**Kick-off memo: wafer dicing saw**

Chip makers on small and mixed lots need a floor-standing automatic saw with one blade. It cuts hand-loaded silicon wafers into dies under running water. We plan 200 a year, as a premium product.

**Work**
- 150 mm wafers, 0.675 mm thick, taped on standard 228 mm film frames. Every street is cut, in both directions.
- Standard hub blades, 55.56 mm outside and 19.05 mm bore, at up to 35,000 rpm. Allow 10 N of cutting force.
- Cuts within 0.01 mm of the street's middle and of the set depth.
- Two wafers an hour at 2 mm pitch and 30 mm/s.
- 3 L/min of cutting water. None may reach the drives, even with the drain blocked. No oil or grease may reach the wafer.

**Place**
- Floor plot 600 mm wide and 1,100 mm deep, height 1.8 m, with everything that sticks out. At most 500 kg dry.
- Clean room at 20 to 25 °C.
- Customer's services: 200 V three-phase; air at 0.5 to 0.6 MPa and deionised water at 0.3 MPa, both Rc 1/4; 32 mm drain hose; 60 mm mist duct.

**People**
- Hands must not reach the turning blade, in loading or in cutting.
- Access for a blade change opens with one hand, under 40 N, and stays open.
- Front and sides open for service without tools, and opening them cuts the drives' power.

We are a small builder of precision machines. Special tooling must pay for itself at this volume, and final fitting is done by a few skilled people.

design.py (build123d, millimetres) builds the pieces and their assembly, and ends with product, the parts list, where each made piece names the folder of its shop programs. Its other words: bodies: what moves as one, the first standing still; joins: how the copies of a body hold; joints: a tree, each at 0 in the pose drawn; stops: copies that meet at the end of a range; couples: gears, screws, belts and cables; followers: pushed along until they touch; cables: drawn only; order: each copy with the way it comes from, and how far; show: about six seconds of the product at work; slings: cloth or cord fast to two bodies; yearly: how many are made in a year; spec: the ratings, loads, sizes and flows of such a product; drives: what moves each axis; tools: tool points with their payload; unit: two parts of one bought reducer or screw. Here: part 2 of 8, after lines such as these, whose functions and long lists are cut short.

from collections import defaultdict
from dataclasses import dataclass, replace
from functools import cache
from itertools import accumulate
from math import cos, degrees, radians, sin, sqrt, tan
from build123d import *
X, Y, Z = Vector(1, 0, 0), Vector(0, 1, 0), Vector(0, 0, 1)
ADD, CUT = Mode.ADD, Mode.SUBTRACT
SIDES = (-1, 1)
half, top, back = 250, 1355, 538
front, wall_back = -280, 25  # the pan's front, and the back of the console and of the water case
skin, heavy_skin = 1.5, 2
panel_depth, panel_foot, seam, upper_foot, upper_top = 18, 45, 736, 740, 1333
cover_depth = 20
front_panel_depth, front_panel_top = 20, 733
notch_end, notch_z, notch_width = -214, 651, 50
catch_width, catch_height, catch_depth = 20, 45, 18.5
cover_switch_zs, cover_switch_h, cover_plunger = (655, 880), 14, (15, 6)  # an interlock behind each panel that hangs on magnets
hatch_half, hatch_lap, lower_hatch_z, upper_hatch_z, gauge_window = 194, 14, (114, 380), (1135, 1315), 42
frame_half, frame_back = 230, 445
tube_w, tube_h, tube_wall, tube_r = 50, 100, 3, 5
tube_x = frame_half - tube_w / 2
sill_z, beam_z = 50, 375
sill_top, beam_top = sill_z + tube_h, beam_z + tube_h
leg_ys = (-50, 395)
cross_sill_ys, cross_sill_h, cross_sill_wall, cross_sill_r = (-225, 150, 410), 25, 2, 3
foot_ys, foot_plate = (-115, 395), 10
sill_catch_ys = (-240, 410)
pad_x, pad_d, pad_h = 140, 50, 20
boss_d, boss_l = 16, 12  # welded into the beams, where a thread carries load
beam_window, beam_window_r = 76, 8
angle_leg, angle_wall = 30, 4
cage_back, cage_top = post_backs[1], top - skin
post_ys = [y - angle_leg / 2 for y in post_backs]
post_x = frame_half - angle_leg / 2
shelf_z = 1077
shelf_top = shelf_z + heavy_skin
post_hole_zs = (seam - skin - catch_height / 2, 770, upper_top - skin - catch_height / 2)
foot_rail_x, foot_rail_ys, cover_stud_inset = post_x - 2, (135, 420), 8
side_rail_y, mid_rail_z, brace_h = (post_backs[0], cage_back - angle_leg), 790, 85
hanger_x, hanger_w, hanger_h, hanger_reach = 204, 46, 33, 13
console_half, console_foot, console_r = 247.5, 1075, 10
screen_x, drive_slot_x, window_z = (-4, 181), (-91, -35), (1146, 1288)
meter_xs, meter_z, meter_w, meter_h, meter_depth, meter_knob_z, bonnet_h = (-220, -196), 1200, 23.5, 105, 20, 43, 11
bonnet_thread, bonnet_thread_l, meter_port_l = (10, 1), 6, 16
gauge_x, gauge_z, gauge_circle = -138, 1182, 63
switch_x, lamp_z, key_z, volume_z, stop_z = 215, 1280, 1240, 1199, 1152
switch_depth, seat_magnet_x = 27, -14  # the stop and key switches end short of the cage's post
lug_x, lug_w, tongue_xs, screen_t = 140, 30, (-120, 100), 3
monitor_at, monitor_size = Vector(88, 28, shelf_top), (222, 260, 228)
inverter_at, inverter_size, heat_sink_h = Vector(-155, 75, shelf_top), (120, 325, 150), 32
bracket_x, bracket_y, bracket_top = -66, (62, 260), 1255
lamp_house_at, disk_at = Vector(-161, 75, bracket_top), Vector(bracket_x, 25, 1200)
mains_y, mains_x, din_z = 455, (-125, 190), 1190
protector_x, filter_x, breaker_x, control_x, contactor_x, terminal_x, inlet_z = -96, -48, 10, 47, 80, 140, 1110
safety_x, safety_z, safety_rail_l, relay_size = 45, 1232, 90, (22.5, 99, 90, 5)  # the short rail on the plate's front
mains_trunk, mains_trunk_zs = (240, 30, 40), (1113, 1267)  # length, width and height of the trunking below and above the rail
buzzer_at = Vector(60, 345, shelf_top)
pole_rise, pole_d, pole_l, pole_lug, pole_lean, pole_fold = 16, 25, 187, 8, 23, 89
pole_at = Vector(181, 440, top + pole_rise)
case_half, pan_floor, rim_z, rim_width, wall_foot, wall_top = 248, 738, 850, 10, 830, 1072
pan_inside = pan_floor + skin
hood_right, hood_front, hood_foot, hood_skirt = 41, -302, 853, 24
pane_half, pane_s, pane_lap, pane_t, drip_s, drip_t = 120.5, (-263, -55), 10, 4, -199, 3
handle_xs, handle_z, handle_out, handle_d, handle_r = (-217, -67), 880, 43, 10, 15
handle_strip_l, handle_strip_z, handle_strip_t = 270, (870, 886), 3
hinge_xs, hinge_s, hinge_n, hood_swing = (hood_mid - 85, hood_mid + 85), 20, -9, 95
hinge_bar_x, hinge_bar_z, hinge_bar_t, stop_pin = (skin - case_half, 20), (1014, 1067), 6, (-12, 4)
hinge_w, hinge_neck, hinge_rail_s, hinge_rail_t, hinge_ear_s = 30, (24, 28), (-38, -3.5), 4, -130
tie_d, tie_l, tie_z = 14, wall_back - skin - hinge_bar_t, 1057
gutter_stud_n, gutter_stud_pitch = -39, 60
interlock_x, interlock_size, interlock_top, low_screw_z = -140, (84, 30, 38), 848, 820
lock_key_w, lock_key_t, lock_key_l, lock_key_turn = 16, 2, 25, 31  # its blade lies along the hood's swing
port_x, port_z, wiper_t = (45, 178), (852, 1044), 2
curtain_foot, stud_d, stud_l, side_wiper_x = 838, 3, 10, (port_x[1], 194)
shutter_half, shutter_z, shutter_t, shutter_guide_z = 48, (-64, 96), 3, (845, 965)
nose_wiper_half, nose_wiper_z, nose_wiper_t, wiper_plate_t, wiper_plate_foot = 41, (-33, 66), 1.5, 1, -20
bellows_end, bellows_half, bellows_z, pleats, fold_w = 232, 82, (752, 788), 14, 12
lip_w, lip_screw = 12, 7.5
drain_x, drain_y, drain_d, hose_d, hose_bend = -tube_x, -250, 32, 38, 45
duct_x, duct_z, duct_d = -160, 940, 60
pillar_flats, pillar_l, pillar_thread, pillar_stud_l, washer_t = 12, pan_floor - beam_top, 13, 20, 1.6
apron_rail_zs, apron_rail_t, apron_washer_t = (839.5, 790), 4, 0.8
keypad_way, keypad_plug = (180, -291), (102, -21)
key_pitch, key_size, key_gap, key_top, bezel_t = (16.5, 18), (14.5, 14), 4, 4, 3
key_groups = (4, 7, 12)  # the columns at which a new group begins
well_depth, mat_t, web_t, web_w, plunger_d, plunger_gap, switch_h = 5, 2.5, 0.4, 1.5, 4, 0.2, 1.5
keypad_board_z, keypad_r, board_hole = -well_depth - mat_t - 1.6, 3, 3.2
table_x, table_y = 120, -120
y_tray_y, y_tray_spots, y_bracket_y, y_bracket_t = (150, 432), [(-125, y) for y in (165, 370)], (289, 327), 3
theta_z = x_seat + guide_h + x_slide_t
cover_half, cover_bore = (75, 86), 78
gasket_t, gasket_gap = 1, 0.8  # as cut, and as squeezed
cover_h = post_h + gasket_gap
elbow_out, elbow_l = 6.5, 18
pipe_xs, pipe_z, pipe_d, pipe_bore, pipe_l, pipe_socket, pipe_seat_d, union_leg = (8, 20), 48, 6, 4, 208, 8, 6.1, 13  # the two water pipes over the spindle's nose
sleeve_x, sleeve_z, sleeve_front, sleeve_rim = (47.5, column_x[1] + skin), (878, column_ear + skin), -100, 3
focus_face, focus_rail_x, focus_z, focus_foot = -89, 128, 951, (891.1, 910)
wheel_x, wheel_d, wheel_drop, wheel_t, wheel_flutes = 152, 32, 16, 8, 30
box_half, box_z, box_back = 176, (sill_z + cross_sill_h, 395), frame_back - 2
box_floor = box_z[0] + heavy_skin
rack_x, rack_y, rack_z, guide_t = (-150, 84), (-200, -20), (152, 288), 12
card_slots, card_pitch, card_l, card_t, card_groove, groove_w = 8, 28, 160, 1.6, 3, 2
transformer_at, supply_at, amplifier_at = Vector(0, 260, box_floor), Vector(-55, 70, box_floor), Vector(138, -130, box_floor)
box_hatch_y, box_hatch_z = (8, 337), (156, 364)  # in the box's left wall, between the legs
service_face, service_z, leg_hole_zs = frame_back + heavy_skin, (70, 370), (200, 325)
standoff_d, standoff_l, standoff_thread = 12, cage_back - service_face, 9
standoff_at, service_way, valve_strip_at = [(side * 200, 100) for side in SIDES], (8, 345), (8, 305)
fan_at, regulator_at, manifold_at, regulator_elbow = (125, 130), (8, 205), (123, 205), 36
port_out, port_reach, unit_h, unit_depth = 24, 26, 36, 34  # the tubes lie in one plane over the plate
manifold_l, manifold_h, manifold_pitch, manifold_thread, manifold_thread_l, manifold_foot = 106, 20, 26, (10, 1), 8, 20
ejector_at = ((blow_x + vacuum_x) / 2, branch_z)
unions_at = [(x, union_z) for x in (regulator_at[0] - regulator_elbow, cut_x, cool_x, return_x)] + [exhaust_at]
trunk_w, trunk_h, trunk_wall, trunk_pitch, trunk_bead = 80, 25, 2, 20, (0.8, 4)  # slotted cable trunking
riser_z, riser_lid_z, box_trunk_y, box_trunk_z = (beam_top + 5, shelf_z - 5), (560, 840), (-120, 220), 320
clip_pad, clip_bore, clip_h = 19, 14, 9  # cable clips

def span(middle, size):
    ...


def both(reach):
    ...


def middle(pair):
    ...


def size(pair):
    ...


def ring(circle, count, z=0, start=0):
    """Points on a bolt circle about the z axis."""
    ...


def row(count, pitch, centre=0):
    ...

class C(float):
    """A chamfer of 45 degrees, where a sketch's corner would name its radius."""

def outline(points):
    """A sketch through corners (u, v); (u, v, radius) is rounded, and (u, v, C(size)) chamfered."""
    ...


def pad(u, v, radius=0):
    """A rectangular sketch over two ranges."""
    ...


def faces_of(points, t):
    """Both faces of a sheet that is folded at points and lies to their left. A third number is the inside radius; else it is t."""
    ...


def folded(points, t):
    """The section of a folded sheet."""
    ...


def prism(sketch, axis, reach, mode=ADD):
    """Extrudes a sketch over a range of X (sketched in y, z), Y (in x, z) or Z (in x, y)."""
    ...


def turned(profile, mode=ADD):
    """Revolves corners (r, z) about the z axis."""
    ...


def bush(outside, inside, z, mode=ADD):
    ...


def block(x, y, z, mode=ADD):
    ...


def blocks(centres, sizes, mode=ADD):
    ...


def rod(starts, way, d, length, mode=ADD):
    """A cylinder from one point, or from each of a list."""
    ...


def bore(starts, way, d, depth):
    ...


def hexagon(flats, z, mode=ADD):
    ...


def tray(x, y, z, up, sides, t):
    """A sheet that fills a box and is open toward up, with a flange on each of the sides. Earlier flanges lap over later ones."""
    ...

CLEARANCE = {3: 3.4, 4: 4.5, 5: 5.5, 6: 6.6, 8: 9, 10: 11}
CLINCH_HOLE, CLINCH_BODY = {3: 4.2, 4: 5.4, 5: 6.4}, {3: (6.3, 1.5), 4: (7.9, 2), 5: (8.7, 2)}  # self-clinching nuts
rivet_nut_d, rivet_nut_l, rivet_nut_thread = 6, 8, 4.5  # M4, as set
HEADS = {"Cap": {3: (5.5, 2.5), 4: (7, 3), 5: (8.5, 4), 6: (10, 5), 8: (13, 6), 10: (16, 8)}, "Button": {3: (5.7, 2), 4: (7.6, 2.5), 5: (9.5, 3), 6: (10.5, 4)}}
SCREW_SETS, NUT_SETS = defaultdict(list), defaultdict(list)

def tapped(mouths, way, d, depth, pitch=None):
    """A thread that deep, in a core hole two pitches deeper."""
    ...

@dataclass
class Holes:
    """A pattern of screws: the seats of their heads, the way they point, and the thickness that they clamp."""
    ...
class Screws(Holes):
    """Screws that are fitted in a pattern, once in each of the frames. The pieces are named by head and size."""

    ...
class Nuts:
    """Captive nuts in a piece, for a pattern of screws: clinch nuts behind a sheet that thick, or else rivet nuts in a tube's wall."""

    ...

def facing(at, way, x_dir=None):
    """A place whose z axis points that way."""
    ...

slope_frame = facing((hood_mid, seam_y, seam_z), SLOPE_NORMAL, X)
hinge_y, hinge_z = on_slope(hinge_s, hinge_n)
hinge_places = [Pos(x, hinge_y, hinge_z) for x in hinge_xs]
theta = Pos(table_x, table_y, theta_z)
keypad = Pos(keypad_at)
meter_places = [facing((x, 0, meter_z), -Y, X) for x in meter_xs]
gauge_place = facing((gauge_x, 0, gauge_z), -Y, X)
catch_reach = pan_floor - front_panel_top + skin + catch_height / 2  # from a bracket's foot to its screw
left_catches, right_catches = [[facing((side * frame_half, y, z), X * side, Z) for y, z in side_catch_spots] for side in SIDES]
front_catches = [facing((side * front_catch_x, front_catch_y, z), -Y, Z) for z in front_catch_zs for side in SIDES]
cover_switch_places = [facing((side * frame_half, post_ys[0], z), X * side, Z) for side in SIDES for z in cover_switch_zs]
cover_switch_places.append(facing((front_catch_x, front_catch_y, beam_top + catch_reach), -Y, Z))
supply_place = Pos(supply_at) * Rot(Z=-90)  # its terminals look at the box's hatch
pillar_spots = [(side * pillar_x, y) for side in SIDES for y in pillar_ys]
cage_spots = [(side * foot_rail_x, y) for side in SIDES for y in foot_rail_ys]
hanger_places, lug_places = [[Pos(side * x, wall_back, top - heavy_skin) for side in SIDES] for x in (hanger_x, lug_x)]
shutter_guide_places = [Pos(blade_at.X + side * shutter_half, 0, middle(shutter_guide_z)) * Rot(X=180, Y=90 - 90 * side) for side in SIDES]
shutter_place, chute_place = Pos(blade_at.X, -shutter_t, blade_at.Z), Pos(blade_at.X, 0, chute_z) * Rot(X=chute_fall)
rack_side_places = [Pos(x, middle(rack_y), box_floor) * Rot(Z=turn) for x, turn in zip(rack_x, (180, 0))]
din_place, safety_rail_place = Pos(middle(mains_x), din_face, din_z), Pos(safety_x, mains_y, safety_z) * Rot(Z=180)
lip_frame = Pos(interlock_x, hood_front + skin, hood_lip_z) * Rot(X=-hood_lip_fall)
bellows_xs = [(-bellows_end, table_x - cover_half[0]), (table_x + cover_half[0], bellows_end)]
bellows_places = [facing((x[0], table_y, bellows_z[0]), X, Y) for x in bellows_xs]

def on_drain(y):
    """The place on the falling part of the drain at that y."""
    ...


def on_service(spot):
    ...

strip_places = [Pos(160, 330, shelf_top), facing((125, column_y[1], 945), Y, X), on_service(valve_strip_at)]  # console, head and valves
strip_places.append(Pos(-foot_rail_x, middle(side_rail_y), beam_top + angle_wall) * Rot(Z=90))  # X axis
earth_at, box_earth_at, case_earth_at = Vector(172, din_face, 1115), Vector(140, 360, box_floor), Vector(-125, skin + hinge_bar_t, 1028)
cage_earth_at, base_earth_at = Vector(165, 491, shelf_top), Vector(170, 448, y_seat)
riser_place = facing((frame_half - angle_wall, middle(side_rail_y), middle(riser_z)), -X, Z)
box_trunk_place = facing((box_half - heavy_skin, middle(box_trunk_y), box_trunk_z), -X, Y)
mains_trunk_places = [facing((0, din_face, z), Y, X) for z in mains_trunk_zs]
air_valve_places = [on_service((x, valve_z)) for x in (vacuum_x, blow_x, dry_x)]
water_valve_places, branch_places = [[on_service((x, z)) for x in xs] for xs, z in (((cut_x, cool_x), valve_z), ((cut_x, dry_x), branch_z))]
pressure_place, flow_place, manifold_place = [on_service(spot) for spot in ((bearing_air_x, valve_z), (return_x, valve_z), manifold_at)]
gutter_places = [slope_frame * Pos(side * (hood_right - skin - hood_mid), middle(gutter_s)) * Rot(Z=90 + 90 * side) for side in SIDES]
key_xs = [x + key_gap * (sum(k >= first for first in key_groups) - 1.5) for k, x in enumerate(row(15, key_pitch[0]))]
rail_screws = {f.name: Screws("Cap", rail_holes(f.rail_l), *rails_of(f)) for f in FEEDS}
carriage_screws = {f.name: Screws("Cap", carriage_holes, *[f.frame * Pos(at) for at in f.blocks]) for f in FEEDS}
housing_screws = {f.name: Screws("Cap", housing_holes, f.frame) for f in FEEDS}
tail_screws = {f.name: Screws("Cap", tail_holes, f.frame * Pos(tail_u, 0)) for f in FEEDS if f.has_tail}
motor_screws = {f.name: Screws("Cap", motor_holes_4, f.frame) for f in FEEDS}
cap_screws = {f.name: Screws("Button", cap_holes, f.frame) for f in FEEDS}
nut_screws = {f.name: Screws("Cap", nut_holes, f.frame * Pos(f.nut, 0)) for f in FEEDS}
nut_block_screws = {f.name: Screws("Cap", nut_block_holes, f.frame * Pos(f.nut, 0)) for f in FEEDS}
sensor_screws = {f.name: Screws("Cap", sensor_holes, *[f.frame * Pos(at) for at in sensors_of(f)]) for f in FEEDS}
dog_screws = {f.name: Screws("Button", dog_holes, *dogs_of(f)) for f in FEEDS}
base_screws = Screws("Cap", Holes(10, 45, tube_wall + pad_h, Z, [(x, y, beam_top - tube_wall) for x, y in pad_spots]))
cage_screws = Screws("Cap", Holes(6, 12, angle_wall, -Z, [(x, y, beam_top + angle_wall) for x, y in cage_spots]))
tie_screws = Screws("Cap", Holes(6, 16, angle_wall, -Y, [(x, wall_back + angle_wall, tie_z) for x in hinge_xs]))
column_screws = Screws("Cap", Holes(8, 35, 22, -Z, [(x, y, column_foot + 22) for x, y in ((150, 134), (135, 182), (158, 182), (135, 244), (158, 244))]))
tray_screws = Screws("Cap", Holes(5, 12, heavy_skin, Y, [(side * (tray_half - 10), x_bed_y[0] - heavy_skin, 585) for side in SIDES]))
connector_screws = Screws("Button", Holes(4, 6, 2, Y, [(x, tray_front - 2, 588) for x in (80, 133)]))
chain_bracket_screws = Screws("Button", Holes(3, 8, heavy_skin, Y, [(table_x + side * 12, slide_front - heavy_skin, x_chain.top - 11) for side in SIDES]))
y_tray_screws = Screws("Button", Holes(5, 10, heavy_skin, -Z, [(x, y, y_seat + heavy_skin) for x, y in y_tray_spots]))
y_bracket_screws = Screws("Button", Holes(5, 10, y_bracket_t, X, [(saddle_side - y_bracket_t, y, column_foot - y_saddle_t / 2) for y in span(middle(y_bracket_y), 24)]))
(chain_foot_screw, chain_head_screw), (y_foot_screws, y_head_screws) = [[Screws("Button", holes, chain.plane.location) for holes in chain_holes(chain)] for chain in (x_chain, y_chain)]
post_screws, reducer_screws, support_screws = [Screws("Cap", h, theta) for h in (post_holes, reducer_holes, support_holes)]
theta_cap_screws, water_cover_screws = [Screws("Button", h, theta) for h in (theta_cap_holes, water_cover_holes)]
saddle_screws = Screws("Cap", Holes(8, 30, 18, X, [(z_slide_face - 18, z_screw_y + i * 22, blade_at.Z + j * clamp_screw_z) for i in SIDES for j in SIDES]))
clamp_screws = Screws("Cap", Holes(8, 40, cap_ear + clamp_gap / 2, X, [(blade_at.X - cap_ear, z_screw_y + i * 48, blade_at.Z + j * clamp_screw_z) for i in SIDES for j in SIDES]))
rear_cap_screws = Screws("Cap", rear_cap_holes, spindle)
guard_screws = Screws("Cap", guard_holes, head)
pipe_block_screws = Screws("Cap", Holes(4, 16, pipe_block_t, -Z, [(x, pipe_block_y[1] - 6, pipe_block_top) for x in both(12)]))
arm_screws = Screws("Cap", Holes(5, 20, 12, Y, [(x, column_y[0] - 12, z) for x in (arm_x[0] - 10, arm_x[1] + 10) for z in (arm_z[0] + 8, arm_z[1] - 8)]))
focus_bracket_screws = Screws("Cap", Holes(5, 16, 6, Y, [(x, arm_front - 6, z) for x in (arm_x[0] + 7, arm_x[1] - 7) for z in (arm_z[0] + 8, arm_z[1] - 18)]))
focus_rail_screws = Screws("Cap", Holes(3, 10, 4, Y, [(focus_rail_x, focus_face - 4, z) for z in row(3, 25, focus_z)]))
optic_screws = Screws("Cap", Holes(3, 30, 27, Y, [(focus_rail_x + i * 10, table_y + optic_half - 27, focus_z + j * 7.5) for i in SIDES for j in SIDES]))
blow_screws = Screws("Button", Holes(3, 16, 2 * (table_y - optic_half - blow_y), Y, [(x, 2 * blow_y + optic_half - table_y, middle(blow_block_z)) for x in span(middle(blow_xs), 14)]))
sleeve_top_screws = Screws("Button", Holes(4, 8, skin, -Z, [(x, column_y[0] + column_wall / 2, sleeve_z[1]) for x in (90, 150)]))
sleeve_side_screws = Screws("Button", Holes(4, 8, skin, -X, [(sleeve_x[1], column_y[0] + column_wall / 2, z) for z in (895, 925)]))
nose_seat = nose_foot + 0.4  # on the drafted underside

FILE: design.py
nose_screws = Screws("Button", Holes(3, 8, focus_foot[0] - nose_seat, Z, [(wheel_x + side * 7, table_y - 7, nose_seat) for side in SIDES]))

# ---------------------------------------------------------------- screws of water case, hood and apron
lip_h, lip_spots = theta_z + cover_h + skin + gasket_gap - bellows_z[0], row(3, bellows_half - 12)


def bellows_holes(length):
    return Holes(3, 6, skin + gasket_gap, -Y, [(x, lip_h + skin, z) for z in (-lip_screw, length + lip_screw) for x in lip_spots])


left_bellows_screws = Screws("Button", bellows_holes(size(bellows_xs[0])).only(0, 1, 2), bellows_places[0])
right_bellows_screws = Screws("Button", bellows_holes(size(bellows_xs[1])), bellows_places[1])
splash_foot = cover_h + 2 * skin + gasket_gap  # on the left bellows' lip
splash_holes = Holes(3, 8, 2 * skin + gasket_gap, -Z, [(lip_screw - cover_half[0], y, splash_foot + skin) for y in lip_spots])
splash_screws = Screws("Button", splash_holes, theta)
finger_bar_spots = [(y, 852) for y in (-262, -246)] + [(y, 877) for y in (-40, -20)]
finger_bar_screws = Screws("Button", Holes(4, 8, skin, -X, [(hood_right, y, z) for y, z in finger_bar_spots]))
pan_screws = Screws("Button", Holes(6, 12, skin + washer_t, -Z, [(x, y, pan_inside + washer_t) for x, y in pillar_spots]))
apron_screws = Screws("Button", Holes(4, 6, skin + apron_washer_t, -Y, [(x, front + skin + apron_washer_t, z) for x in row(4, 154) for z in apron_rail_zs]))
partition_back_screws = Screws("Button", Holes(3, 5, skin, Y, [(hood_right - 9, -skin, z) for z in (985, 1005)]))
partition_front_screw = Screws("Button", Holes(3, 5, skin, -Y, [(hood_right - 9, front + 2 * skin, low_screw_z)]))
interlock_screws = Screws("Cap", Holes(3, 30, 26, -Y, [(interlock_x + side * 30, front + skin + 26, low_screw_z) for side in SIDES]))
lock_key_holes = Holes(3, 8, skin + lock_key_t, Z, [(x, 17, -skin) for x in both(4)])
lock_key_screws = Screws("Button", lock_key_holes, lip_frame)
shutter_guide_holes = Holes(3, 8, skin, Y, [(6, -skin, z) for z in both(50)])
shutter_guide_screws = Screws("Button", shutter_guide_holes, *shutter_guide_places)
nose_wiper_holes = Holes(3, 10, wiper_plate_t + nose_wiper_t + shutter_t, Y, [(x, -wiper_plate_t - nose_wiper_t, z) for x in both(37) for z in (-14, 50)])
nose_wiper_screws = Screws("Button", nose_wiper_holes, shutter_place)
wiper_screws = Screws("Button", Holes(3, 8, skin + wiper_t, Y, [(x, skin, port_z[1] - 7) for x in row(3, 50, middle(port_x))]))
curtain_studs = Holes(stud_d, stud_l, 2 * skin + wiper_t, Y, [(x, 0, middle((curtain_foot, port_z[0]))) for x in row(3, 50, middle(port_x))])
side_wiper_studs = Holes(stud_d, stud_l, curtain_studs.grip, Y, [(middle(side_wiper_x), 0, z) for z in row(3, 60, middle(sleeve_z))])
hinge_holes = Holes(4, 12, skin + hinge_bar_t, -Y, [(side * (hinge_w / 2 + 11), skin + hinge_bar_t - hinge_y, -14) for side in SIDES])
hinge_screws = Screws("Button", hinge_holes, *hinge_places)
pane_rim = pane_half + pane_lap / 2
pane_spots = [(x, s) for x in row(5, pane_rim / 2) for s in (pane_s[0] - pane_lap / 2, pane_s[1] + pane_lap / 2)] + [(x, s) for x in both(pane_rim) for s in (-100, -187)]
pane_holes = Holes(stud_d, stud_l, skin + pane_t, -Z, [(x, s, 0) for x, s in pane_spots])
pane_studs = pane_holes.at(slope_frame)
gutter_holes = Holes(stud_d, stud_l, 2 * skin, X, [(-skin, s, gutter_stud_n) for s in row(4, gutter_stud_pitch)])
gutter_studs = gutter_holes.at(gutter_places[1])
handle_screws = Screws("Button", Holes(5, 12, skin + handle_strip_t, -Y, [(x, hood_front + skin + handle_strip_t, handle_z) for x in handle_xs]))
handle_holes = handle_screws.at(Pos(-middle(handle_xs), -hood_front, -handle_z))
keypad_spots = [(x, y) for x in both(134) for y in both(28)] + [(middle(key_xs[first - 1:first + 1]), y) for first in key_groups for y in both(key_pitch[1])]
keypad_holes = Holes(3, 8, mat_t + card_t, Z, [(x, y, keypad_board_z) for x, y in keypad_spots])
keypad_screws = Screws("Button", keypad_holes, keypad)

# ---------------------------------------------------------------- screws of panels, console and electrics
catch_holes = Holes(4, 12, 8, -Z, [(0, 0, 8)])
left_catch_screws, right_catch_screws, front_catch_screws = [Screws("Cap", catch_holes, *places) for places in (left_catches[2:], right_catches[2:], front_catches)]
sill_catch_screws = [Screws("Cap", replace(catch_holes, length=16), *places[:2]) for places in (left_catches, right_catches)]
cover_switch_screws = [Screws("Cap", catch_holes, *places) for places in (cover_switch_places[:2], cover_switch_places[2:4], cover_switch_places[4:])]
top_studs = Holes(stud_d, stud_l, skin + angle_wall, -Z, [(side * post_x, y, top) for side in SIDES for y in span(middle(side_rail_y), size(side_rail_y) - 2 * cover_stud_inset)])
STUDS = (pane_studs, curtain_studs, side_wiper_studs, top_studs, gutter_studs)
NUTTED = (*STUDS, wiper_screws, nose_wiper_screws, lock_key_screws)
upper_rear_screws = Screws("Button", Holes(4, 6, skin, -Y, [(side * post_x, cage_back + skin, z) for side in SIDES for z in post_hole_zs[1:]]))
lower_rear_spots = [(side * post_x, post_hole_zs[0]) for side in SIDES] + standoff_at
lower_rear_screws = Screws("Button", Holes(4, 6, skin, -Y, [(x, cage_back + skin, z) for x, z in lower_rear_spots]))
lower_hatch_screws, upper_hatch_screws = [
    Screws("Button", Holes(4, 6, skin, -Y, [(x, cage_back + 2 * skin, z) for x in both(hatch_half - hatch_lap / 2) for z in span(middle(zs), size(zs) - 60)])) for zs in (lower_hatch_z, upper_hatch_z)
]
lug_holes = Holes(4, 8, angle_wall, -Y, [(0, angle_wall, -20)])
hanger_holes = Holes(4, 6, heavy_skin, Y, [(x, -heavy_skin, -20) for x in both(12)])
console_top_screws, hanger_screws = Screws("Button", lug_holes, *lug_places), Screws("Button", hanger_holes, *hanger_places)
console_foot_screws = Screws("Button", Holes(4, 6, heavy_skin, -Z, [(x, 16, shelf_top) for x in tongue_xs]))
meter_holes = Holes(3, 8, heavy_skin, Z, [(0, y, -meter_depth - heavy_skin) for y in both(20)])
meter_ports = Holes(5, 4, 0, Z, [(0, y, -meter_depth - meter_port_l) for y in both(meter_knob_z)])
meter_elbow_places = [facing(seat, Y, X - Z) for place in meter_places for seat in meter_ports.at(place).seats]
meter_screws = Screws("Button", meter_holes, *meter_places)
gauge_holes = Holes(3, 6, 2, -Z, ring(gauge_circle, 3, 2, 90))
gauge_screws = Screws("Button", gauge_holes, gauge_place)
pole_holes = Holes(4, 10, 3 + skin, -Z, [(0, y, 3 - pole_rise) for y in both(26)])
pole_screws = Screws("Button", pole_holes, Pos(pole_at))


def from_below(across, ys):
    """Four screws up through a sheet into a unit that stands on it."""
    return Holes(4, 10, heavy_skin, Z, [(x, y, -heavy_skin) for x in both(across) for y in ys])


monitor_holes, inverter_holes, lamp_house_holes = from_below(85, (45, 220)), from_below(35, (20, 305)), from_below(40, (20, 165))
transformer_holes, supply_holes, amplifier_holes = from_below(75, both(55)), from_below(35, both(45)), from_below(20, both(45))
monitor_screws, inverter_screws, lamp_house_screws, transformer_screws, amplifier_screws = [
    Screws("Button", holes, Pos(at))
    for holes, at in ((monitor_holes, monitor_at), (inverter_holes, inverter_at), (lamp_house_holes, lamp_house_at), (transformer_holes, transformer_at), (amplifier_holes, amplifier_at))
]
supply_screws = Screws("Button", supply_holes, supply_place)
inverter_ways, amplifier_ways = [(-5, 56, 8), (25, 81, 7), (43, 81, 5), (51, 97, 4)], [(0, -45, 7), (0, 40, 7)]  # the wires through their terminal covers, each with its diameter
inverter_cover_holes = Holes(3, 6, card_t, -Y, [(x, inverter_size[1] + card_t, 66) for x in both(52)])
amplifier_cover_holes = Holes(3, 6, card_t, -Z, [(x, y, 160 + card_t) for x, y in ((-20, -54), (12, 54))])
inverter_cover_screws = Screws("Button", inverter_cover_holes, Pos(inverter_at))
amplifier_cover_screws = Screws("Button", amplifier_cover_holes, Pos(amplifier_at))
box_hatch_spots = [(y, z) for y in span(middle(box_hatch_y), size(box_hatch_y) - hatch_lap) for z in span(middle(box_hatch_z), size(box_hatch_z) - 60)]
box_hatch_screws = Screws("Button", Holes(4, 6, skin, X, [(-box_half - skin, y, z) for y, z in box_hatch_spots]))
disk_holes = Holes(3, 6, heavy_skin, X, [(-heavy_skin, y, z) for y in (55, 125) for z in both(47)])  # 3.5 inch drive: 70 by 94
disk_screws = Screws("Button", disk_holes, Pos(disk_at))
bracket_screws = Screws("Button", Holes(4, 6, heavy_skin, -Z, [(bracket_x - 15, y, shelf_top + heavy_skin) for y in (bracket_y[0] + 18, bracket_y[1] - 18)]))
mains_screws = Screws("Button", Holes(4, 6, heavy_skin, -Z, [(x, mains_y + 18, shelf_top + heavy_skin) for x in (mains_x[0] + 15, mains_x[1] - 15)]))
box_screws = Screws("Button", Holes(4, 10, heavy_skin, -Z, [(side * (box_half - 16), y, box_floor) for side in SIDES for y in cross_sill_ys[::2]]))
rack_foot_holes = Holes(4, 6, heavy_skin, -Z, [(13, y, heavy_skin) for y in both(60)])
rack_foot_screws = Screws("Button", rack_foot_holes, *rack_side_places)
guide_zs = (rack_z[0] - guide_t / 2, rack_z[1] + guide_t / 2)
rack_side_holes = Holes(4, 12, heavy_skin, -X, [(heavy_skin, y, z - box_floor) for y in both(60) for z in guide_zs])
rack_side_screws = [Screws("Button", rack_side_holes, place) for place in rack_side_places]
guide_holes = [
    *[Holes(4, 10, 0, X * -side, [(side * size(rack_x) / 2, y, 0) for y in both(60)]) for side in SIDES],
    Holes(3, 8, 0, Y, [(x, -size(rack_y) / 2, 0) for x in both(3 * card_pitch)]),
]
retainer_screws = Screws("Button", Holes(3, 10, heavy_skin, Y, [(middle(rack_x) + side * 3 * card_pitch, rack_y[0] - heavy_skin, guide_zs[0]) for side in SIDES]))
service_screws = Screws("Button", Holes(4, 10, heavy_skin, -Y, [(side * tube_x, service_face, z) for side in SIDES for z in leg_hole_zs]))
standoff_screws = Screws("Button", Holes(4, 8, heavy_skin, Y, [(x, frame_back, z) for x, z in standoff_at]))
# All that stands on the service plate is screwed from the hatch's side, into clinch nuts.
unit_holes = Holes(3, 40, unit_depth, -Z, [(side * 7.5, side * 14.5, unit_depth) for side in SIDES])
unit_screws = Screws("Cap", unit_holes, on_service(ejector_at), pressure_place, flow_place, *air_valve_places, *water_valve_places, *branch_places)
regulator_holes = Holes(4, 55, 2 * port_out, -Z, [(side * 21, side * 14, 2 * port_out) for side in SIDES])
regulator_screws = Screws("Cap", regulator_holes, on_service(regulator_at))
manifold_holes = Holes(4, 40, unit_depth, -Z, [(x, 7 - manifold_foot, unit_depth) for x in both(manifold_pitch)])
manifold_screws = Screws("Cap", manifold_holes, manifold_place)
strip_holes = Holes(4, 8, 3, -Z, [(x, 0, 3) for x in both(30)])
shelf_strip_screws, head_strip_screws, valve_strip_screws = [Screws("Button", strip_holes, place) for place in strip_places[:3]]
beam_strip_screws = Screws("Button", Holes(4, 16, strip_holes.grip + angle_wall, -Z, strip_holes.seats), strip_places[3])
fan_holes = Holes(4, 30, 25, -Z, ring(82.5 * sqrt(2), 4, 25, 45))
fan_screws = Screws("Cap", fan_holes, on_service(fan_at))
buzzer_holes = Holes(4, 8, 3, -Z, [(x, 0, 3) for x in both(22)])
buzzer_screws = Screws("Button", buzzer_holes, Pos(buzzer_at))


def trunk_holes(length):
    return Holes(4, 6, trunk_wall, -Z, [(x, 0, trunk_wall) for x in both(length / 2 - 10)])


def din_holes(length):
    return Holes(4, 5, 1, -Y, [(x, 1, 0) for x in both(length / 2 - 12)])


din_screws, safety_rail_screws = Screws("Button", din_holes(size(mains_x)), din_place), Screws("Button", din_holes(safety_rail_l), safety_rail_place)
riser_screws, box_trunk_screws = Screws("Button", trunk_holes(size(riser_z)), riser_place), Screws("Button", trunk_holes(size(box_trunk_y)), box_trunk_place)
mains_trunk_screws = Screws("Button", trunk_holes(mains_trunk[0]), *mains_trunk_places)

# ---------------------------------------------------------------- captive nuts: no thread is cut in a wall that is thinner than its screw
mains_earth, box_earth, cage_earth, base_earth = [Holes(5, 4, 0, way, [spot]) for spot, way in ((earth_at, -Y), (box_earth_at, -Z), (cage_earth_at, -Z), (base_earth_at, -Z))]
SHEETS = {  # each with its thickness, and the screws that go into it
    "Shelf-1": (heavy_skin, bracket_screws, mains_screws, shelf_strip_screws, buzzer_screws, cage_earth),
    "Mains plate-1": (heavy_skin, din_screws, safety_rail_screws, mains_trunk_screws, mains_earth),
    "Box tub-1": (heavy_skin, rack_foot_screws, box_trunk_screws, box_hatch_screws, box_earth),
    "Service plate-1": (heavy_skin, fan_screws, valve_strip_screws, unit_screws, regulator_screws, manifold_screws),
    "Console-1": (heavy_skin, gauge_screws, console_foot_screws),
    "Lower rear panel-1": (skin, lower_hatch_screws),
    "Upper rear panel-1": (skin, upper_hatch_screws),
    "Pan-1": (skin, partition_front_screw, interlock_screws),
    "Back wall-1": (skin, partition_back_screws),
    "Bellows plate-1": (skin, left_bellows_screws),
    "Bellows plate-2": (skin, right_bellows_screws.only(3, 4, 5)),
    "Water cover-1": (skin, splash_screws, right_bellows_screws.only(0, 1, 2)),
    "Chain tray-1": (heavy_skin, connector_screws, chain_foot_screw),
    "Chain bracket-1": (heavy_skin, chain_head_screw),
    "Y chain tray-1": (heavy_skin, y_foot_screws),
    "Y chain bracket-1": (y_bracket_t, y_head_screws),
    **{f"Console lug-{k + 1}": (heavy_skin, console_top_screws.only(k)) for k in (0, 1)},
    **{name: (heavy_skin, front_catch_screws.only(k)) for k, name in enumerate(("Sill bracket-1", "Sill bracket-2", "Pan bracket-1", "Pan bracket-2"))},
    "Sill bracket-3": (heavy_skin, cover_switch_screws[2]),
}
TUBES = {
    "Sill-1": sill_catch_screws[0],
    "Sill-2": sill_catch_screws[1],
    "Cross sill-1": box_screws.only(0, 2),
    "Cross sill-3": box_screws.only(1, 3),
    "Leg-2": service_screws.only(0, 1),
    "Leg-4": service_screws.only(2, 3),
    "Left beam-1": beam_strip_screws,
}

CLINCHED = {host: [Nuts(host, holes, t) for holes in patterns] for host, (t, *patterns) in SHEETS.items()}
RIVETED = [Nuts(host, holes) for host, holes in TUBES.items()]


def clinch_holes(host):
    for nuts in CLINCHED[host]:
        bore(nuts.holes.mouths, nuts.holes.way, CLINCH_HOLE[nuts.holes.d], nuts.t)


# ================================================================ standard parts
@cache
def make_screw(head, d, length):
    across, socket = HEADS[head][d]
    r, high = across / 2, d if head == "Cap" else 0.55 * d
    crown = [(r, 0.9 * d), (r - 0.1 * d, d)] if head == "Cap" else [(r, 0.08 * d), (0.9 * r, 0.22 * d), (0.65 * r, 0.44 * d), (0.41 * r, high)]
    with BuildPart() as part:
        turned([(0, -length), (d / 2 - 0.4, -length), (d / 2, 0.4 - length), (d / 2, 0), (r, 0), *crown, (0, high)])
        hexagon(socket, (0.45 * high, high), CUT)
    return part.part


def fitted(label):
    """Every copy of the screw of that name."""
    return [facing(seat, -s.way) * make_screw(s.head, s.d, s.length) for s in SCREW_SETS[label] for seat in s.seats]


@cache
def make_nut(d, flats, high):
    with BuildPart() as part:
        hexagon(flats, (0, high))
        bore((0, 0, 0), Z, d, high)
    return part.part


@cache
def make_round(outside, inside, length):
    """A plain ring, pin, disc or length of tube."""
    with BuildPart() as part:
        bush(outside, inside, (0, length))
    return part.part


def make_inner_ring(inside, outside, width):
    return make_round(inside + 0.32 * (outside - inside), inside, width)


def make_outer_ring(inside, outside, width):
    return make_round(outside, inside + 0.32 * (outside - inside) + 0.6, width)


@cache
def make_dowel(d, length):
    with BuildPart() as part:
        turned([(0, 0), (d / 2, 0, C(d / 10)), (d / 2, length, C(d / 10)), (0, length)])
    return part.part


@cache
def make_o_ring(inside, cord):
    with BuildPart() as part:
        Torus((inside + cord) / 2, cord / 2)
    return part.part


@cache
def make_set_screw(d, length):
    with BuildPart() as part:
        rod((0, 0, 0), -Z, d, length)
        hexagon(d / 2, (-d / 2, 0), CUT)
    return part.part


def make_clinch_stud():
    """Its head lies flush in the sheet, at z = 0."""
    with BuildPart() as part:
        turned([(0, 0), (stud_d / 2, 0), (stud_d / 2, stud_l, C(0.35)), (0, stud_l)])
    return part.part


def make_clinch_nut(d):
    """Its shank stands in the sheet, below z = 0."""
    with BuildPart() as part:
        shank, (across, high) = CLINCH_HOLE[d] / 2, CLINCH_BODY[d]
        turned([(d / 2, -0.9), (shank, -0.9), (shank, 0), (across / 2, 0), (across / 2, high), (d / 2, high)])
    return part.part


def make_rivet_nut():
    """Its head lies flush at z = 0; the bulge behind the wall is left off"""
    with BuildPart() as part:
        bush(rivet_nut_d, 4, (-rivet_nut_l, 0))
        bore((0, 0, 0), -Z, CLEARANCE[4], rivet_nut_l - rivet_nut_thread)
    return part.part


def captive(label):
    """The places of the nuts of that name."""
    return [place for nuts in NUT_SETS[label] for place in nuts.places]


@cache
def make_lock_nut(d, outside, nose, high):
    """A slotted precision nut; its nose, at z = high, bears on an inner ring alone."""
    with BuildPart() as part:
        turned([(d / 2, 0), (outside / 2, 0), (outside / 2, high - 1), (nose / 2, high - 1), (nose / 2, high), (d / 2, high)])
        with PolarLocations(outside / 2, 4):
            Box(3, 4, 2 * high, mode=CUT)
    return part.part


@cache
def make_fitting(d=5, tube=6):
    """A straight push-in fitting with a thread of d, for that tube."""
    with BuildPart() as part:
        r, way, grip = max(d, tube) / 2 + 1.5, tube / 4, tube / 2
        turned([(way, -4), (d / 2, -4), (d / 2, 0), (r, 0), (r, 11), (grip + 1, 11), (grip + 1, 13), (grip, 13), (grip, 4), (way, 4)])
    return part.part


def make_elbow():
    """A push-in swivel elbow, M5, for 6 mm tube; the tube leaves along x."""
    with BuildPart() as part:
        turned([(0, -4), (2.5, -4), (2.5, 0), (4.5, 0), (4.5, 12), (0, 12)])
        rod((0, 0, elbow_out), X, 10, elbow_l)
        bore((0, 0, -4), Z, 3, elbow_out + 5.5)
        bore((0, 0, elbow_out), X, 3, elbow_l)
        bore((elbow_l, 0, elbow_out), -X, 6, 10)
    return part.part


def make_union_elbow():
    """The pipe enters along z, where the nut swages a ferrule onto it; the tube is pushed in along x."""
    with BuildPart() as part:
        rod((0, 0, -5), Z, 9.5, union_leg + 5)
        hexagon(10, (union_leg / 2 - 1, union_leg))
        rod((0, 0, 0), X, 9, union_leg)
        for way in (X, Z):
            bore(way * -2, way, pipe_bore + 0.2 * way.Z, union_leg)
            bore(way * union_leg, -way, pipe_d, union_leg / 2)
    return part.part


def make_cable_clip():
    """Its pad sticks on the face at z = 0; the lines pass along x."""
    with BuildPart() as part:
        prism(pad(span(0, clip_pad), span(0, clip_pad), 2), Z, (0, 1.5))
        block(both(4), both(4), (0, 4))
        rod((-3, 0, clip_h), X, clip_bore + 2, 6)
        bore((-4, 0, clip_h), X, clip_bore, 8)
    return part.part


@cache
def make_gland(d):
    with BuildPart() as part:
        turned([(0, -8), (d / 2, -8), (d / 2, 0), (d / 2 + 1.5, 0), (d / 2 + 1.5, 14), (d / 2 - 1, 19), (0, 19)])
        hexagon(d + 4, (0, 4))
        bore((0, 0, -8), Z, 0.6 * d, 27)
    return part.part


@cache
def make_cable_bush(hole):
    """Is pushed into a hole in a sheet, whose face is at z = 0, and keeps the cables off its edge."""
    with BuildPart() as part:
        r = hole / 2
        turned([(r - 1, 1.5, C(0.5)), (r - 1, -5), (r + 0.05, -5, C(0.5)), (r + 0.05, 0), (r + 2, 0), (r + 2, 1.5, C(0.5))])
    return part.part


def make_trunking(length, wide=trunk_w, high=trunk_h):
    """A channel along x, whose walls are slotted into fingers; a bead on each finger holds the lid."""
    with BuildPart() as part:
        r, neck = wide / 2, high - trunk_bead[1]
        wall = [(r, 0), (r, neck), (r + trunk_bead[0], neck), (r + trunk_bead[0], high - 1), (r, high), (r - trunk_wall, high), (r - trunk_wall, trunk_wall)]
        prism(outline([(-y, z) for y, z in wall[::-1]] + wall), X, span(0, length))
        blocks([(x, 0, high) for x in row(int(length // trunk_pitch) - 1, trunk_pitch)], (8, 2 * wide, 2 * high - 12), CUT)
        trunk_holes(length).clear()
    return part.part


def make_trunking_lid(length, wide=trunk_w, high=trunk_h):
    with BuildPart() as part:
        r, neck = wide / 2 + trunk_bead[0], high - trunk_bead[1]
        hook = [(r, high), (r, neck), (wide / 2, neck), (r, neck - 4), (r + 1.5, neck - 4), (r + 1.5, high + 1.5)]
        prism(outline(hook + [(-y, z) for y, z in hook[::-1]]), X, span(0, length))
    return part.part


@cache
def make_hose_clip(d):
    with BuildPart() as part:
        bush(d + 1.6, d, (0, 9))
        block((d / 2 + 0.4, d / 2 + 7), both(8), (0.5, 8.5))
    return part.part


# ================================================================ lower frame
def box_section(w, h, wall, r):
    with BuildSketch() as sketch:
        RectangleRounded(w, h, r)
        RectangleRounded(w - 2 * wall, h - 2 * wall, r - wall, mode=CUT)
    return sketch.sketch


def angle_section():
    """The heel is at the origin, and the legs run along both axes."""
    return outline([(0, 0), (angle_leg, 0), (angle_leg, angle_wall), (angle_wall, angle_wall), (angle_wall, angle_leg), (0, angle_leg)])


def make_sill():
    with BuildPart() as part:
        prism(box_section(tube_w, tube_h, tube_wall, tube_r), Y, (front, frame_back))
        bore([(0, y, -tube_h / 2) for y in foot_ys], Z, 18, tube_wall)
        bore([(-tube_w / 2, y, 0) for y in sill_catch_ys], X, rivet_nut_d, tube_w)
    return part.part


def beam_tube(side):
    """The upper tube on that side, drilled for the bosses of the pan's pillars and of the cage."""
    prism(box_section(tube_w, tube_h, tube_wall, tube_r), Y, (front, frame_back))
    bore([(x - side * tube_x, y, tube_h / 2) for x, y in pillar_spots + cage_spots if x * side > 0], -Z, boss_d, tube_wall)


drain_notch = [(side * (tube_w / 2 - tube_wall), y, 5.5) for side, y in zip((-1, 1, 1, -1), (front - 12, front - 12, drain_y + 21, drain_y + 21))]
beam_opening = [(leg_ys[0] + i * beam_window / 2, j * beam_window / 2, beam_window_r) for i, j in ((-1, -1), (1, -1), (1, 1), (-1, 1))]


def make_left_beam():
    """The drain hose enters through the notch, is led on by hand at the window, and runs aft inside the tube."""
    with BuildPart() as part:
        beam_tube(-1)
        prism(outline(drain_notch), Z, (tube_h / 2 - tube_r, tube_h / 2), CUT)
        prism(outline(beam_opening), X, (-tube_w / 2, tube_wall - tube_w / 2), CUT)
        bore([(seat.X + tube_x, seat.Y, tube_h / 2) for seat in beam_strip_screws.seats], -Z, rivet_nut_d, tube_wall)
    return part.part


def make_right_beam():
    with BuildPart() as part:
        beam_tube(1)
    return part.part


def make_thread_boss():
    """Its chamfer takes the weld, which is dressed flush with the beam."""
    with BuildPart() as part:
        r = boss_d / 2 - 0.05
        turned([(3, -boss_l), (r, -boss_l, C(0.5)), (r, 0, C(1)), (3, 0)])
    return part.part


def make_leg():
    with BuildPart() as part:
        prism(box_section(tube_w, tube_h, tube_wall, tube_r), Z, (0, beam_z - sill_top))
        bore([(0, tube_h / 2, z - sill_top) for z in leg_hole_zs], -Y, rivet_nut_d, tube_wall)
    return part.part


def make_cross_beam():
    with BuildPart() as part:
        prism(box_section(tube_h, tube_w, tube_wall, tube_r), X, both(frame_half - tube_w))
        bore([(x, 0, tube_w / 2) for x in both(pad_x)], -Z, CLEARANCE[10], tube_wall)
        bore([(x, 0, -tube_w / 2) for x in both(pad_x)], Z, 20, tube_wall)
    return part.part


def make_cross_sill():
    with BuildPart() as part:
        prism(box_section(tube_w, cross_sill_h, cross_sill_wall, cross_sill_r), X, both(frame_half - tube_w))
        bore([(x, 0, cross_sill_h / 2) for x in both(box_half - 16)], -Z, rivet_nut_d, cross_sill_wall)
    return part.part


def make_foot_plate():
    with BuildPart() as part:
        prism(pad(both(20), both(35), 3), Z, (0, foot_plate))
        bore((0, 0, 0), Z, 16, foot_plate)
    return part.part


def make_base_pad():
    return make_round(pad_d, CLEARANCE[10], pad_h)


def make_foot():
    with BuildPart() as part:
        turned([(0, 0), (35, 0), (35, 8), (14, 14), (8, 14), (8, 90), (0, 90)])
        hexagon(22, (14, 22))
    return part.part


# ================================================================ cage
def make_post():
    """Both legs are tapped alike, so that one piece serves at all four corners."""
    with BuildPart() as part:
        prism(angle_section(), Z, (0, cage_top - beam_top))
        bore([(angle_leg / 2, 0, z - beam_top) for z in post_hole_zs + cover_switch_zs], Y, 4, angle_wall)
        bore([(0, angle_leg / 2, z - beam_top) for z in post_hole_zs + cover_switch_zs], X, 4, angle_wall)
    return part.part


def make_side_rail():
    with BuildPart() as part:
        prism(angle_section(), X, both(size(side_rail_y) / 2))
        bore((0, 0, shelf_z - riser_screws.seats[1].Z), Y, 4, angle_wall)
        bore([(x, angle_leg / 2, 0) for x in both(size(side_rail_y) / 2 - cover_stud_inset)], Z, CLEARANCE[stud_d], angle_wall)
    return part.part


def make_foot_rail():
    with BuildPart() as part:
        prism(angle_section(), X, both(size(side_rail_y) / 2))
        inset = frame_half - foot_rail_x
        bore([(y - middle(side_rail_y), inset, 0) for y in foot_rail_ys], Z, CLEARANCE[6], angle_wall)
        bore([(x, inset, 0) for x, _, _ in strip_holes.seats], Z, CLEARANCE[4], angle_wall)
        bore((0, 0, riser_screws.seats[0].Z - beam_top), Y, 4, angle_wall)
    return part.part


def make_post_brace():
    """Carries the foot rail's overhang, and bears on the end of the beam."""
    with BuildPart() as part:
        reach = cage_back - frame_back
        prism(outline([(0, 0), (0, -brace_h), (8, -brace_h), (reach, -8), (reach, 0)]), X, both(angle_wall / 2))
    return part.part


def make_front_rail():
    with BuildPart() as part:
        prism(angle_section(), X, both(frame_half - angle_wall))
        for screws, d in ((console_top_screws, CLEARANCE[4]), (hanger_screws, 4)):
            bore([(seat.X, 0, cage_top - seat.Z) for seat in screws.seats], Y, d, angle_wall)
    return part.part


def make_shelf_rail():
    """Under the shelf's front edge; the water case is tied to it."""
    with BuildPart() as part:
        prism(angle_section(), X, both(frame_half - angle_wall))
        bore([(-x, 0, shelf_z - tie_z) for x in hinge_xs], Y, CLEARANCE[6], angle_wall)
    return part.part


def make_rear_rail():
    with BuildPart() as part:
        prism(angle_section(), X, both(frame_half - angle_leg))
    return part.part


shelf_ways = [(-150, 46), (-60, 400), (150, 400)]  # tubes to the console; cables to the head and to the box
shelf_way_d, box_way_d, service_way_d, keypad_way_d, cord_way_d = 45, 55, 25, 12, 8


def make_shelf():
    """Two tongues reach over the console's lower flange."""
    with BuildPart() as part:
        level = (shelf_z, shelf_top)
        block(both(frame_half), (wall_back, cage_back), level)
        for x in tongue_xs:
            prism(pad(span(x, 30), (8, wall_back + 5), 3), Z, level)
        blocks([(side * post_x, y, shelf_z) for side in SIDES for y in (post_ys[0] - 2.5, post_ys[1] + 2.5)], (angle_leg + 2, angle_leg + 6, 10), CUT)
        bore([(x, y, shelf_z) for x, y in shelf_ways[1:]], Z, shelf_way_d, heavy_skin)
        prism(pad(span(shelf_ways[0][0], 70), (57, 72), 5), Z, level, CUT)
        for screws in (console_foot_screws, monitor_screws, inverter_screws):
            screws.clear()
        clinch_holes("Shelf-1")
    return part.part


# ================================================================ panels
def make_catch():
    with BuildPart() as part:
        prism(pad(both(catch_height / 2), both(catch_width / 2), 2), Z, (0, catch_depth))
        chamfer(part.edges().group_by(Axis.Z)[-1], 1.2)
        catch_holes.clear(catch_depth)
    return part.part


def make_cover_switch():
    """The panel holds its plunger in."""
    with BuildPart() as part:
        prism(pad(both(catch_height / 2), both(catch_width / 2), 2), Z, (0, cover_switch_h))
        rod((cover_plunger[0], 0, 0), Z, cover_plunger[1], catch_depth)
        catch_holes.clear(catch_depth)
    return part.part


def make_catch_bracket():
    """Stands on a sill or a beam, or hangs under the pan; its face looks toward -y."""
    with BuildPart() as part:
        prism(folded([(0, 55), (0, 0), (13, 0)], heavy_skin), X, both(11))
        bore((0, 0, catch_reach), Y, CLINCH_HOLE[4], heavy_skin)
    return part.part


def lower_panel(side):
    tray(sorted((side * half, side * (half - panel_depth))), (front + 1, back), (panel_foot, seam), X * -side, [Y, -Y, Z, -Z], skin)


def make_lower_right_panel():
    with BuildPart() as part:
        lower_panel(1)
    return part.part


def make_lower_left_panel():
    """The notch lets a cord or hose out."""
    with BuildPart() as part:
        lower_panel(-1)
        centre = notch_end - notch_width / 2
        block((-half, panel_depth - half), (front, centre), span(notch_z, notch_width), CUT)
        bore((-half, centre, notch_z), X, notch_width, skin)
    return part.part


upper_y = (wall_back + 1, back)


def make_upper_panel():
    with BuildPart() as part:
        tray((-panel_depth, 0), span(0, size(upper_y)), (0, upper_top - upper_foot), -X, [Y, -Y, Z, -Z], skin)
    return part.part


def make_front_panel():
    """The notch in the top flange passes the keypad's cable."""
    with BuildPart() as part:
        tray(both(case_half), (front - 1 - front_panel_depth, front - 1), (panel_foot, front_panel_top), Y, [X, -X, Z, -Z], skin)
        prism(pad(span(keypad_way[0], 16), (keypad_way[1] - 5, front + 5), 4), Z, (front_panel_top - skin, front_panel_top), CUT)
    return part.part


def make_top_cover():
    with BuildPart() as part:
        tray(both(half), upper_y, (top - cover_depth, top), -Z, [X, -X, Y], skin)
        bore(top_studs.seats, -Z, stud_d, skin)
        pole_screws.clear()
        bore((pole_at.X, pole_at.Y, top), -Z, 10, skin)
    return part.part


def vent_slots(spots, y):
    """A field of slots at each spot, through a sheet that begins at y."""
    with BuildSketch() as slots:
        with Locations(*spots):
            with GridLocations(0, 12, 1, 8):
                SlotOverall(90, 5)
    prism(slots.sketch, Y, (y, y + skin), CUT)


def rear_panel(z, hatch_z):
    """A channel across the rear posts. It carries the connections, and stays on for service; that is done through its opening."""
    tray(both(frame_half + 1), (cage_back, back), z, Y, [Z, -Z], skin)
    prism(pad(both(hatch_half - hatch_lap), span(middle(hatch_z), size(hatch_z) - 20), 8), Y, (cage_back, cage_back + skin), CUT)


def rear_hatch(z, vents, screws):
    prism(pad(both(hatch_half), z, 4), Y, (cage_back + skin, cage_back + 2 * skin))
    vent_slots(vents, cage_back + skin)
    screws.clear()


def make_upper_rear_panel():
    with BuildPart() as part:
        rear_panel((upper_foot, upper_top), upper_hatch_z)
        upper_rear_screws.clear()
        clinch_holes("Upper rear panel-1")
        bore((duct_x, cage_back, duct_z), Y, duct_d + 0.2, skin)
        bore((terminal_x, cage_back, inlet_z), Y, 20.5, skin)
    return part.part


def make_upper_hatch():
    """Over the mains rail; the breaker stands out through it."""
    with BuildPart() as part:
        rear_hatch(upper_hatch_z, [(x, middle(upper_hatch_z)) for x in both(120)], upper_hatch_screws)
        block(span(breaker_x, 56), (cage_back, back), span(din_z, 47), CUT)
    return part.part


def make_lower_rear_panel():
    with BuildPart() as part:
        rear_panel((panel_foot, seam), lower_hatch_z)
        vent_slots([(fan_at[0], 580)], cage_back)
        lower_rear_screws.clear()
        clinch_holes("Lower rear panel-1")
        bore((drain_x, cage_back, on_drain(cage_back + skin / 2).position.Z), Y, drain_d + 0.3, skin)
        bore([(x, cage_back, z) for x, z in unions_at], Y, 20.5, skin)
    return part.part


def make_lower_hatch():
    """Over the filter regulator and the valves; the air gauge is read through it."""
    with BuildPart() as part:
        rear_hatch(lower_hatch_z, [(fan_at[0], 175)], lower_hatch_screws)
        bore((regulator_at[0], cage_back + skin, regulator_at[1]), Y, gauge_window, skin)
    return part.part


def make_standoff():
    with BuildPart() as part:
        turned([(0, 0), (standoff_d / 2, 0, C(0.5)), (standoff_d / 2, standoff_l, C(0.5)), (0, standoff_l)])
        for z, way in ((0, Z), (standoff_l, -Z)):
            tapped((0, 0, z), way, 4, standoff_thread)
    return part.part


# ================================================================ console
console_section = [(wall_back, top), (0, top, console_r), (0, console_foot), (wall_back, console_foot)]


def make_console():
    with BuildPart() as part:
        prism(folded(console_section, heavy_skin), X, both(console_half))
        for x, z in ((screen_x, window_z), (drive_slot_x, window_z), (span(middle(meter_xs), 2 * meter_w + 1.5), span(meter_z, meter_h + 1))):
            block(x, (0, heavy_skin), z, CUT)
        for x, z, d in ((gauge_x, gauge_z, 52), (switch_x, lamp_z, 16.2), (switch_x, key_z, 22.3), (switch_x, volume_z, 16.2), (switch_x, stop_z, 22.3)):
            bore((x, 0, z), Y, d, heavy_skin)
        clinch_holes("Console-1")
    return part.part


def make_console_end():
    with BuildPart() as part:
        prism(outline(faces_of(console_section, heavy_skin)[1]), X, (0, heavy_skin))
    return part.part


def console_angle(wide):
    """A bracket whose flange lies under the console's top."""
    prism(folded([(0, -hanger_h), (0, 0), (-hanger_reach, 0)], heavy_skin), X, span(0, wide))


def make_console_lug():
    with BuildPart() as part:
        console_angle(lug_w)
        bore(lug_holes.mouths, -Y, CLINCH_HOLE[4], heavy_skin)
    return part.part


def make_console_hanger():
    """The console rests on two of these while its screws go in."""
    with BuildPart() as part:
        console_angle(hanger_w)
        hanger_holes.clear()
    return part.part


def make_screen_window():
    with BuildPart() as part:
        prism(pad(span(0, size(screen_x) + 14), span(0, size(window_z) + 14), 3), Y, (0, screen_t))
    return part.part


def make_drive_cover():
    with BuildPart() as part:
        prism(pad(span(0, size(drive_slot_x) - 1.5), span(0, size(window_z) - 1.5), 1), Y, (0, heavy_skin))
    return part.part


def make_cover_seat():
    """Lies behind one end of the drive's opening. Its lobe holds a magnet for the cover, beside the disk's way."""
    with BuildPart() as part:
        reach = size(drive_slot_x) / 2 + 8
        prism(outline([(-reach, -8), (reach, -8), (reach, 1), (seat_magnet_x + 8, 1, 2), (seat_magnet_x + 8, 8, 2), (-reach, 8)]), Y, (0, heavy_skin))
        bore((seat_magnet_x, 0, 0), Y, 8.1, heavy_skin)
    return part.part


def make_meter_bracket():
    with BuildPart() as part:
        z, deep = span(meter_z, meter_h + 12), meter_depth + heavy_skin
        prism(folded([(heavy_skin, z[0]), (deep, z[0]), (deep, z[1]), (heavy_skin, z[1])], heavy_skin), X, span(middle(meter_xs), 2 * meter_w + 1.5))
        meter_screws.clear()
        bore([(x, meter_depth, meter_z + z) for x in meter_xs for z in both(meter_knob_z)], Y, 11, heavy_skin)
    return part.part

def make_flowmeter():
    """The body, with two ports behind."""
    with BuildPart() as part:
        block(span(0, meter_w), span(0, meter_h), (-meter_depth, 0))
        prism(pad(both(7), (-33, 31), 3), Z, (-14, 0), CUT)
        bore((0, -37, -7), Y, 8, 72)
        rod([(0, y, -meter_depth) for y in both(meter_knob_z)], -Z, 10, meter_port_l)
        meter_ports.tap()
        bore((0, meter_knob_z, 0), -Z, bonnet_thread[0], bonnet_thread_l + 1)
        meter_holes.tap()
    return part.part


def make_needle_bonnet():
    with BuildPart() as part:
        r, end = bonnet_thread[0] / 2, -bonnet_thread_l
        turned([(2.55, end), (r, end), (r, 0), (8.5, 0), (8.5, 5, C(0.8)), (6.5, 5), (6.5, bonnet_h, C(0.5)), (2.55, bonnet_h)])
    return part.part


def make_flowmeter_tube():
    with BuildPart() as part:
        rod((0, -37, -7), Y, 8, 72)
        rod((0, -31, -7), Y, 12, 60)
        blocks([(0, y, -1) for y in row(9, 6, -1)], (6, 0.5, 0.8), CUT)
    return part.part


@cache
def make_knob(d, z, stem, stem_z):
    """A fluted knob on its stem."""
    with BuildPart() as part:
        turned([(0, stem_z), (stem / 2, stem_z), (stem / 2, z[0]), (d / 2, z[0]), (d / 2, z[1] - 1), (d / 2 - 1, z[1]), (0, z[1])])
        bore(ring(d + 1, 12, z[1]), -Z, 2.4, 0.7 * size(z))
    return part.part


def make_volume_knob():
    with BuildPart() as part:
        add(make_knob(18, (3.5, 20), 6, -4))
        with Locations(Rot(Z=-60) * Pos(5, 0, 20)):
            Box(8, 1, 1, mode=CUT)
    return part.part


def make_gauge():
    with BuildPart() as part:
        turned([(0, -40), (6, -40), (6, -26), (25, -26), (25, 0), (35.5, 0), (35.5, 2), (26, 2), (26, 5), (0, 5)])
        gauge_holes.clear()
    return part.part


def make_gauge_bezel():
    with BuildPart() as part:
        turned([(22.5, 5), (26, 5), (26, 10), (24, 12), (22.5, 12)])
    return part.part


def make_gauge_dial():
    """The hand, and the scale's ticks on their rim."""
    with BuildPart() as part:
        bush(45, 42, (5, 5.6))
        for k in range(11):
            with Locations(Rot(Z=-45 + 27 * k) * Pos(19, 0, 5.3)):
                Box(5, 0.8, 0.6)
        with Locations(Rot(Z=-45) * Pos(6, 0, 5.3)):
            Box(26, 1.4, 0.6)
        rod((0, 0, 5), Z, 5, 2)
    return part.part


def make_lamp():
    with BuildPart() as part:
        turned([(0, -30), (8, -30), (8, 0), (9, 0), (9, 7), (0, 7)])
    return part.part


def make_lamp_lens():
    with BuildPart() as part:
        turned([(0, 7), (7.5, 7), (7.5, 12, 1.5), (0, 12)])
    return part.part
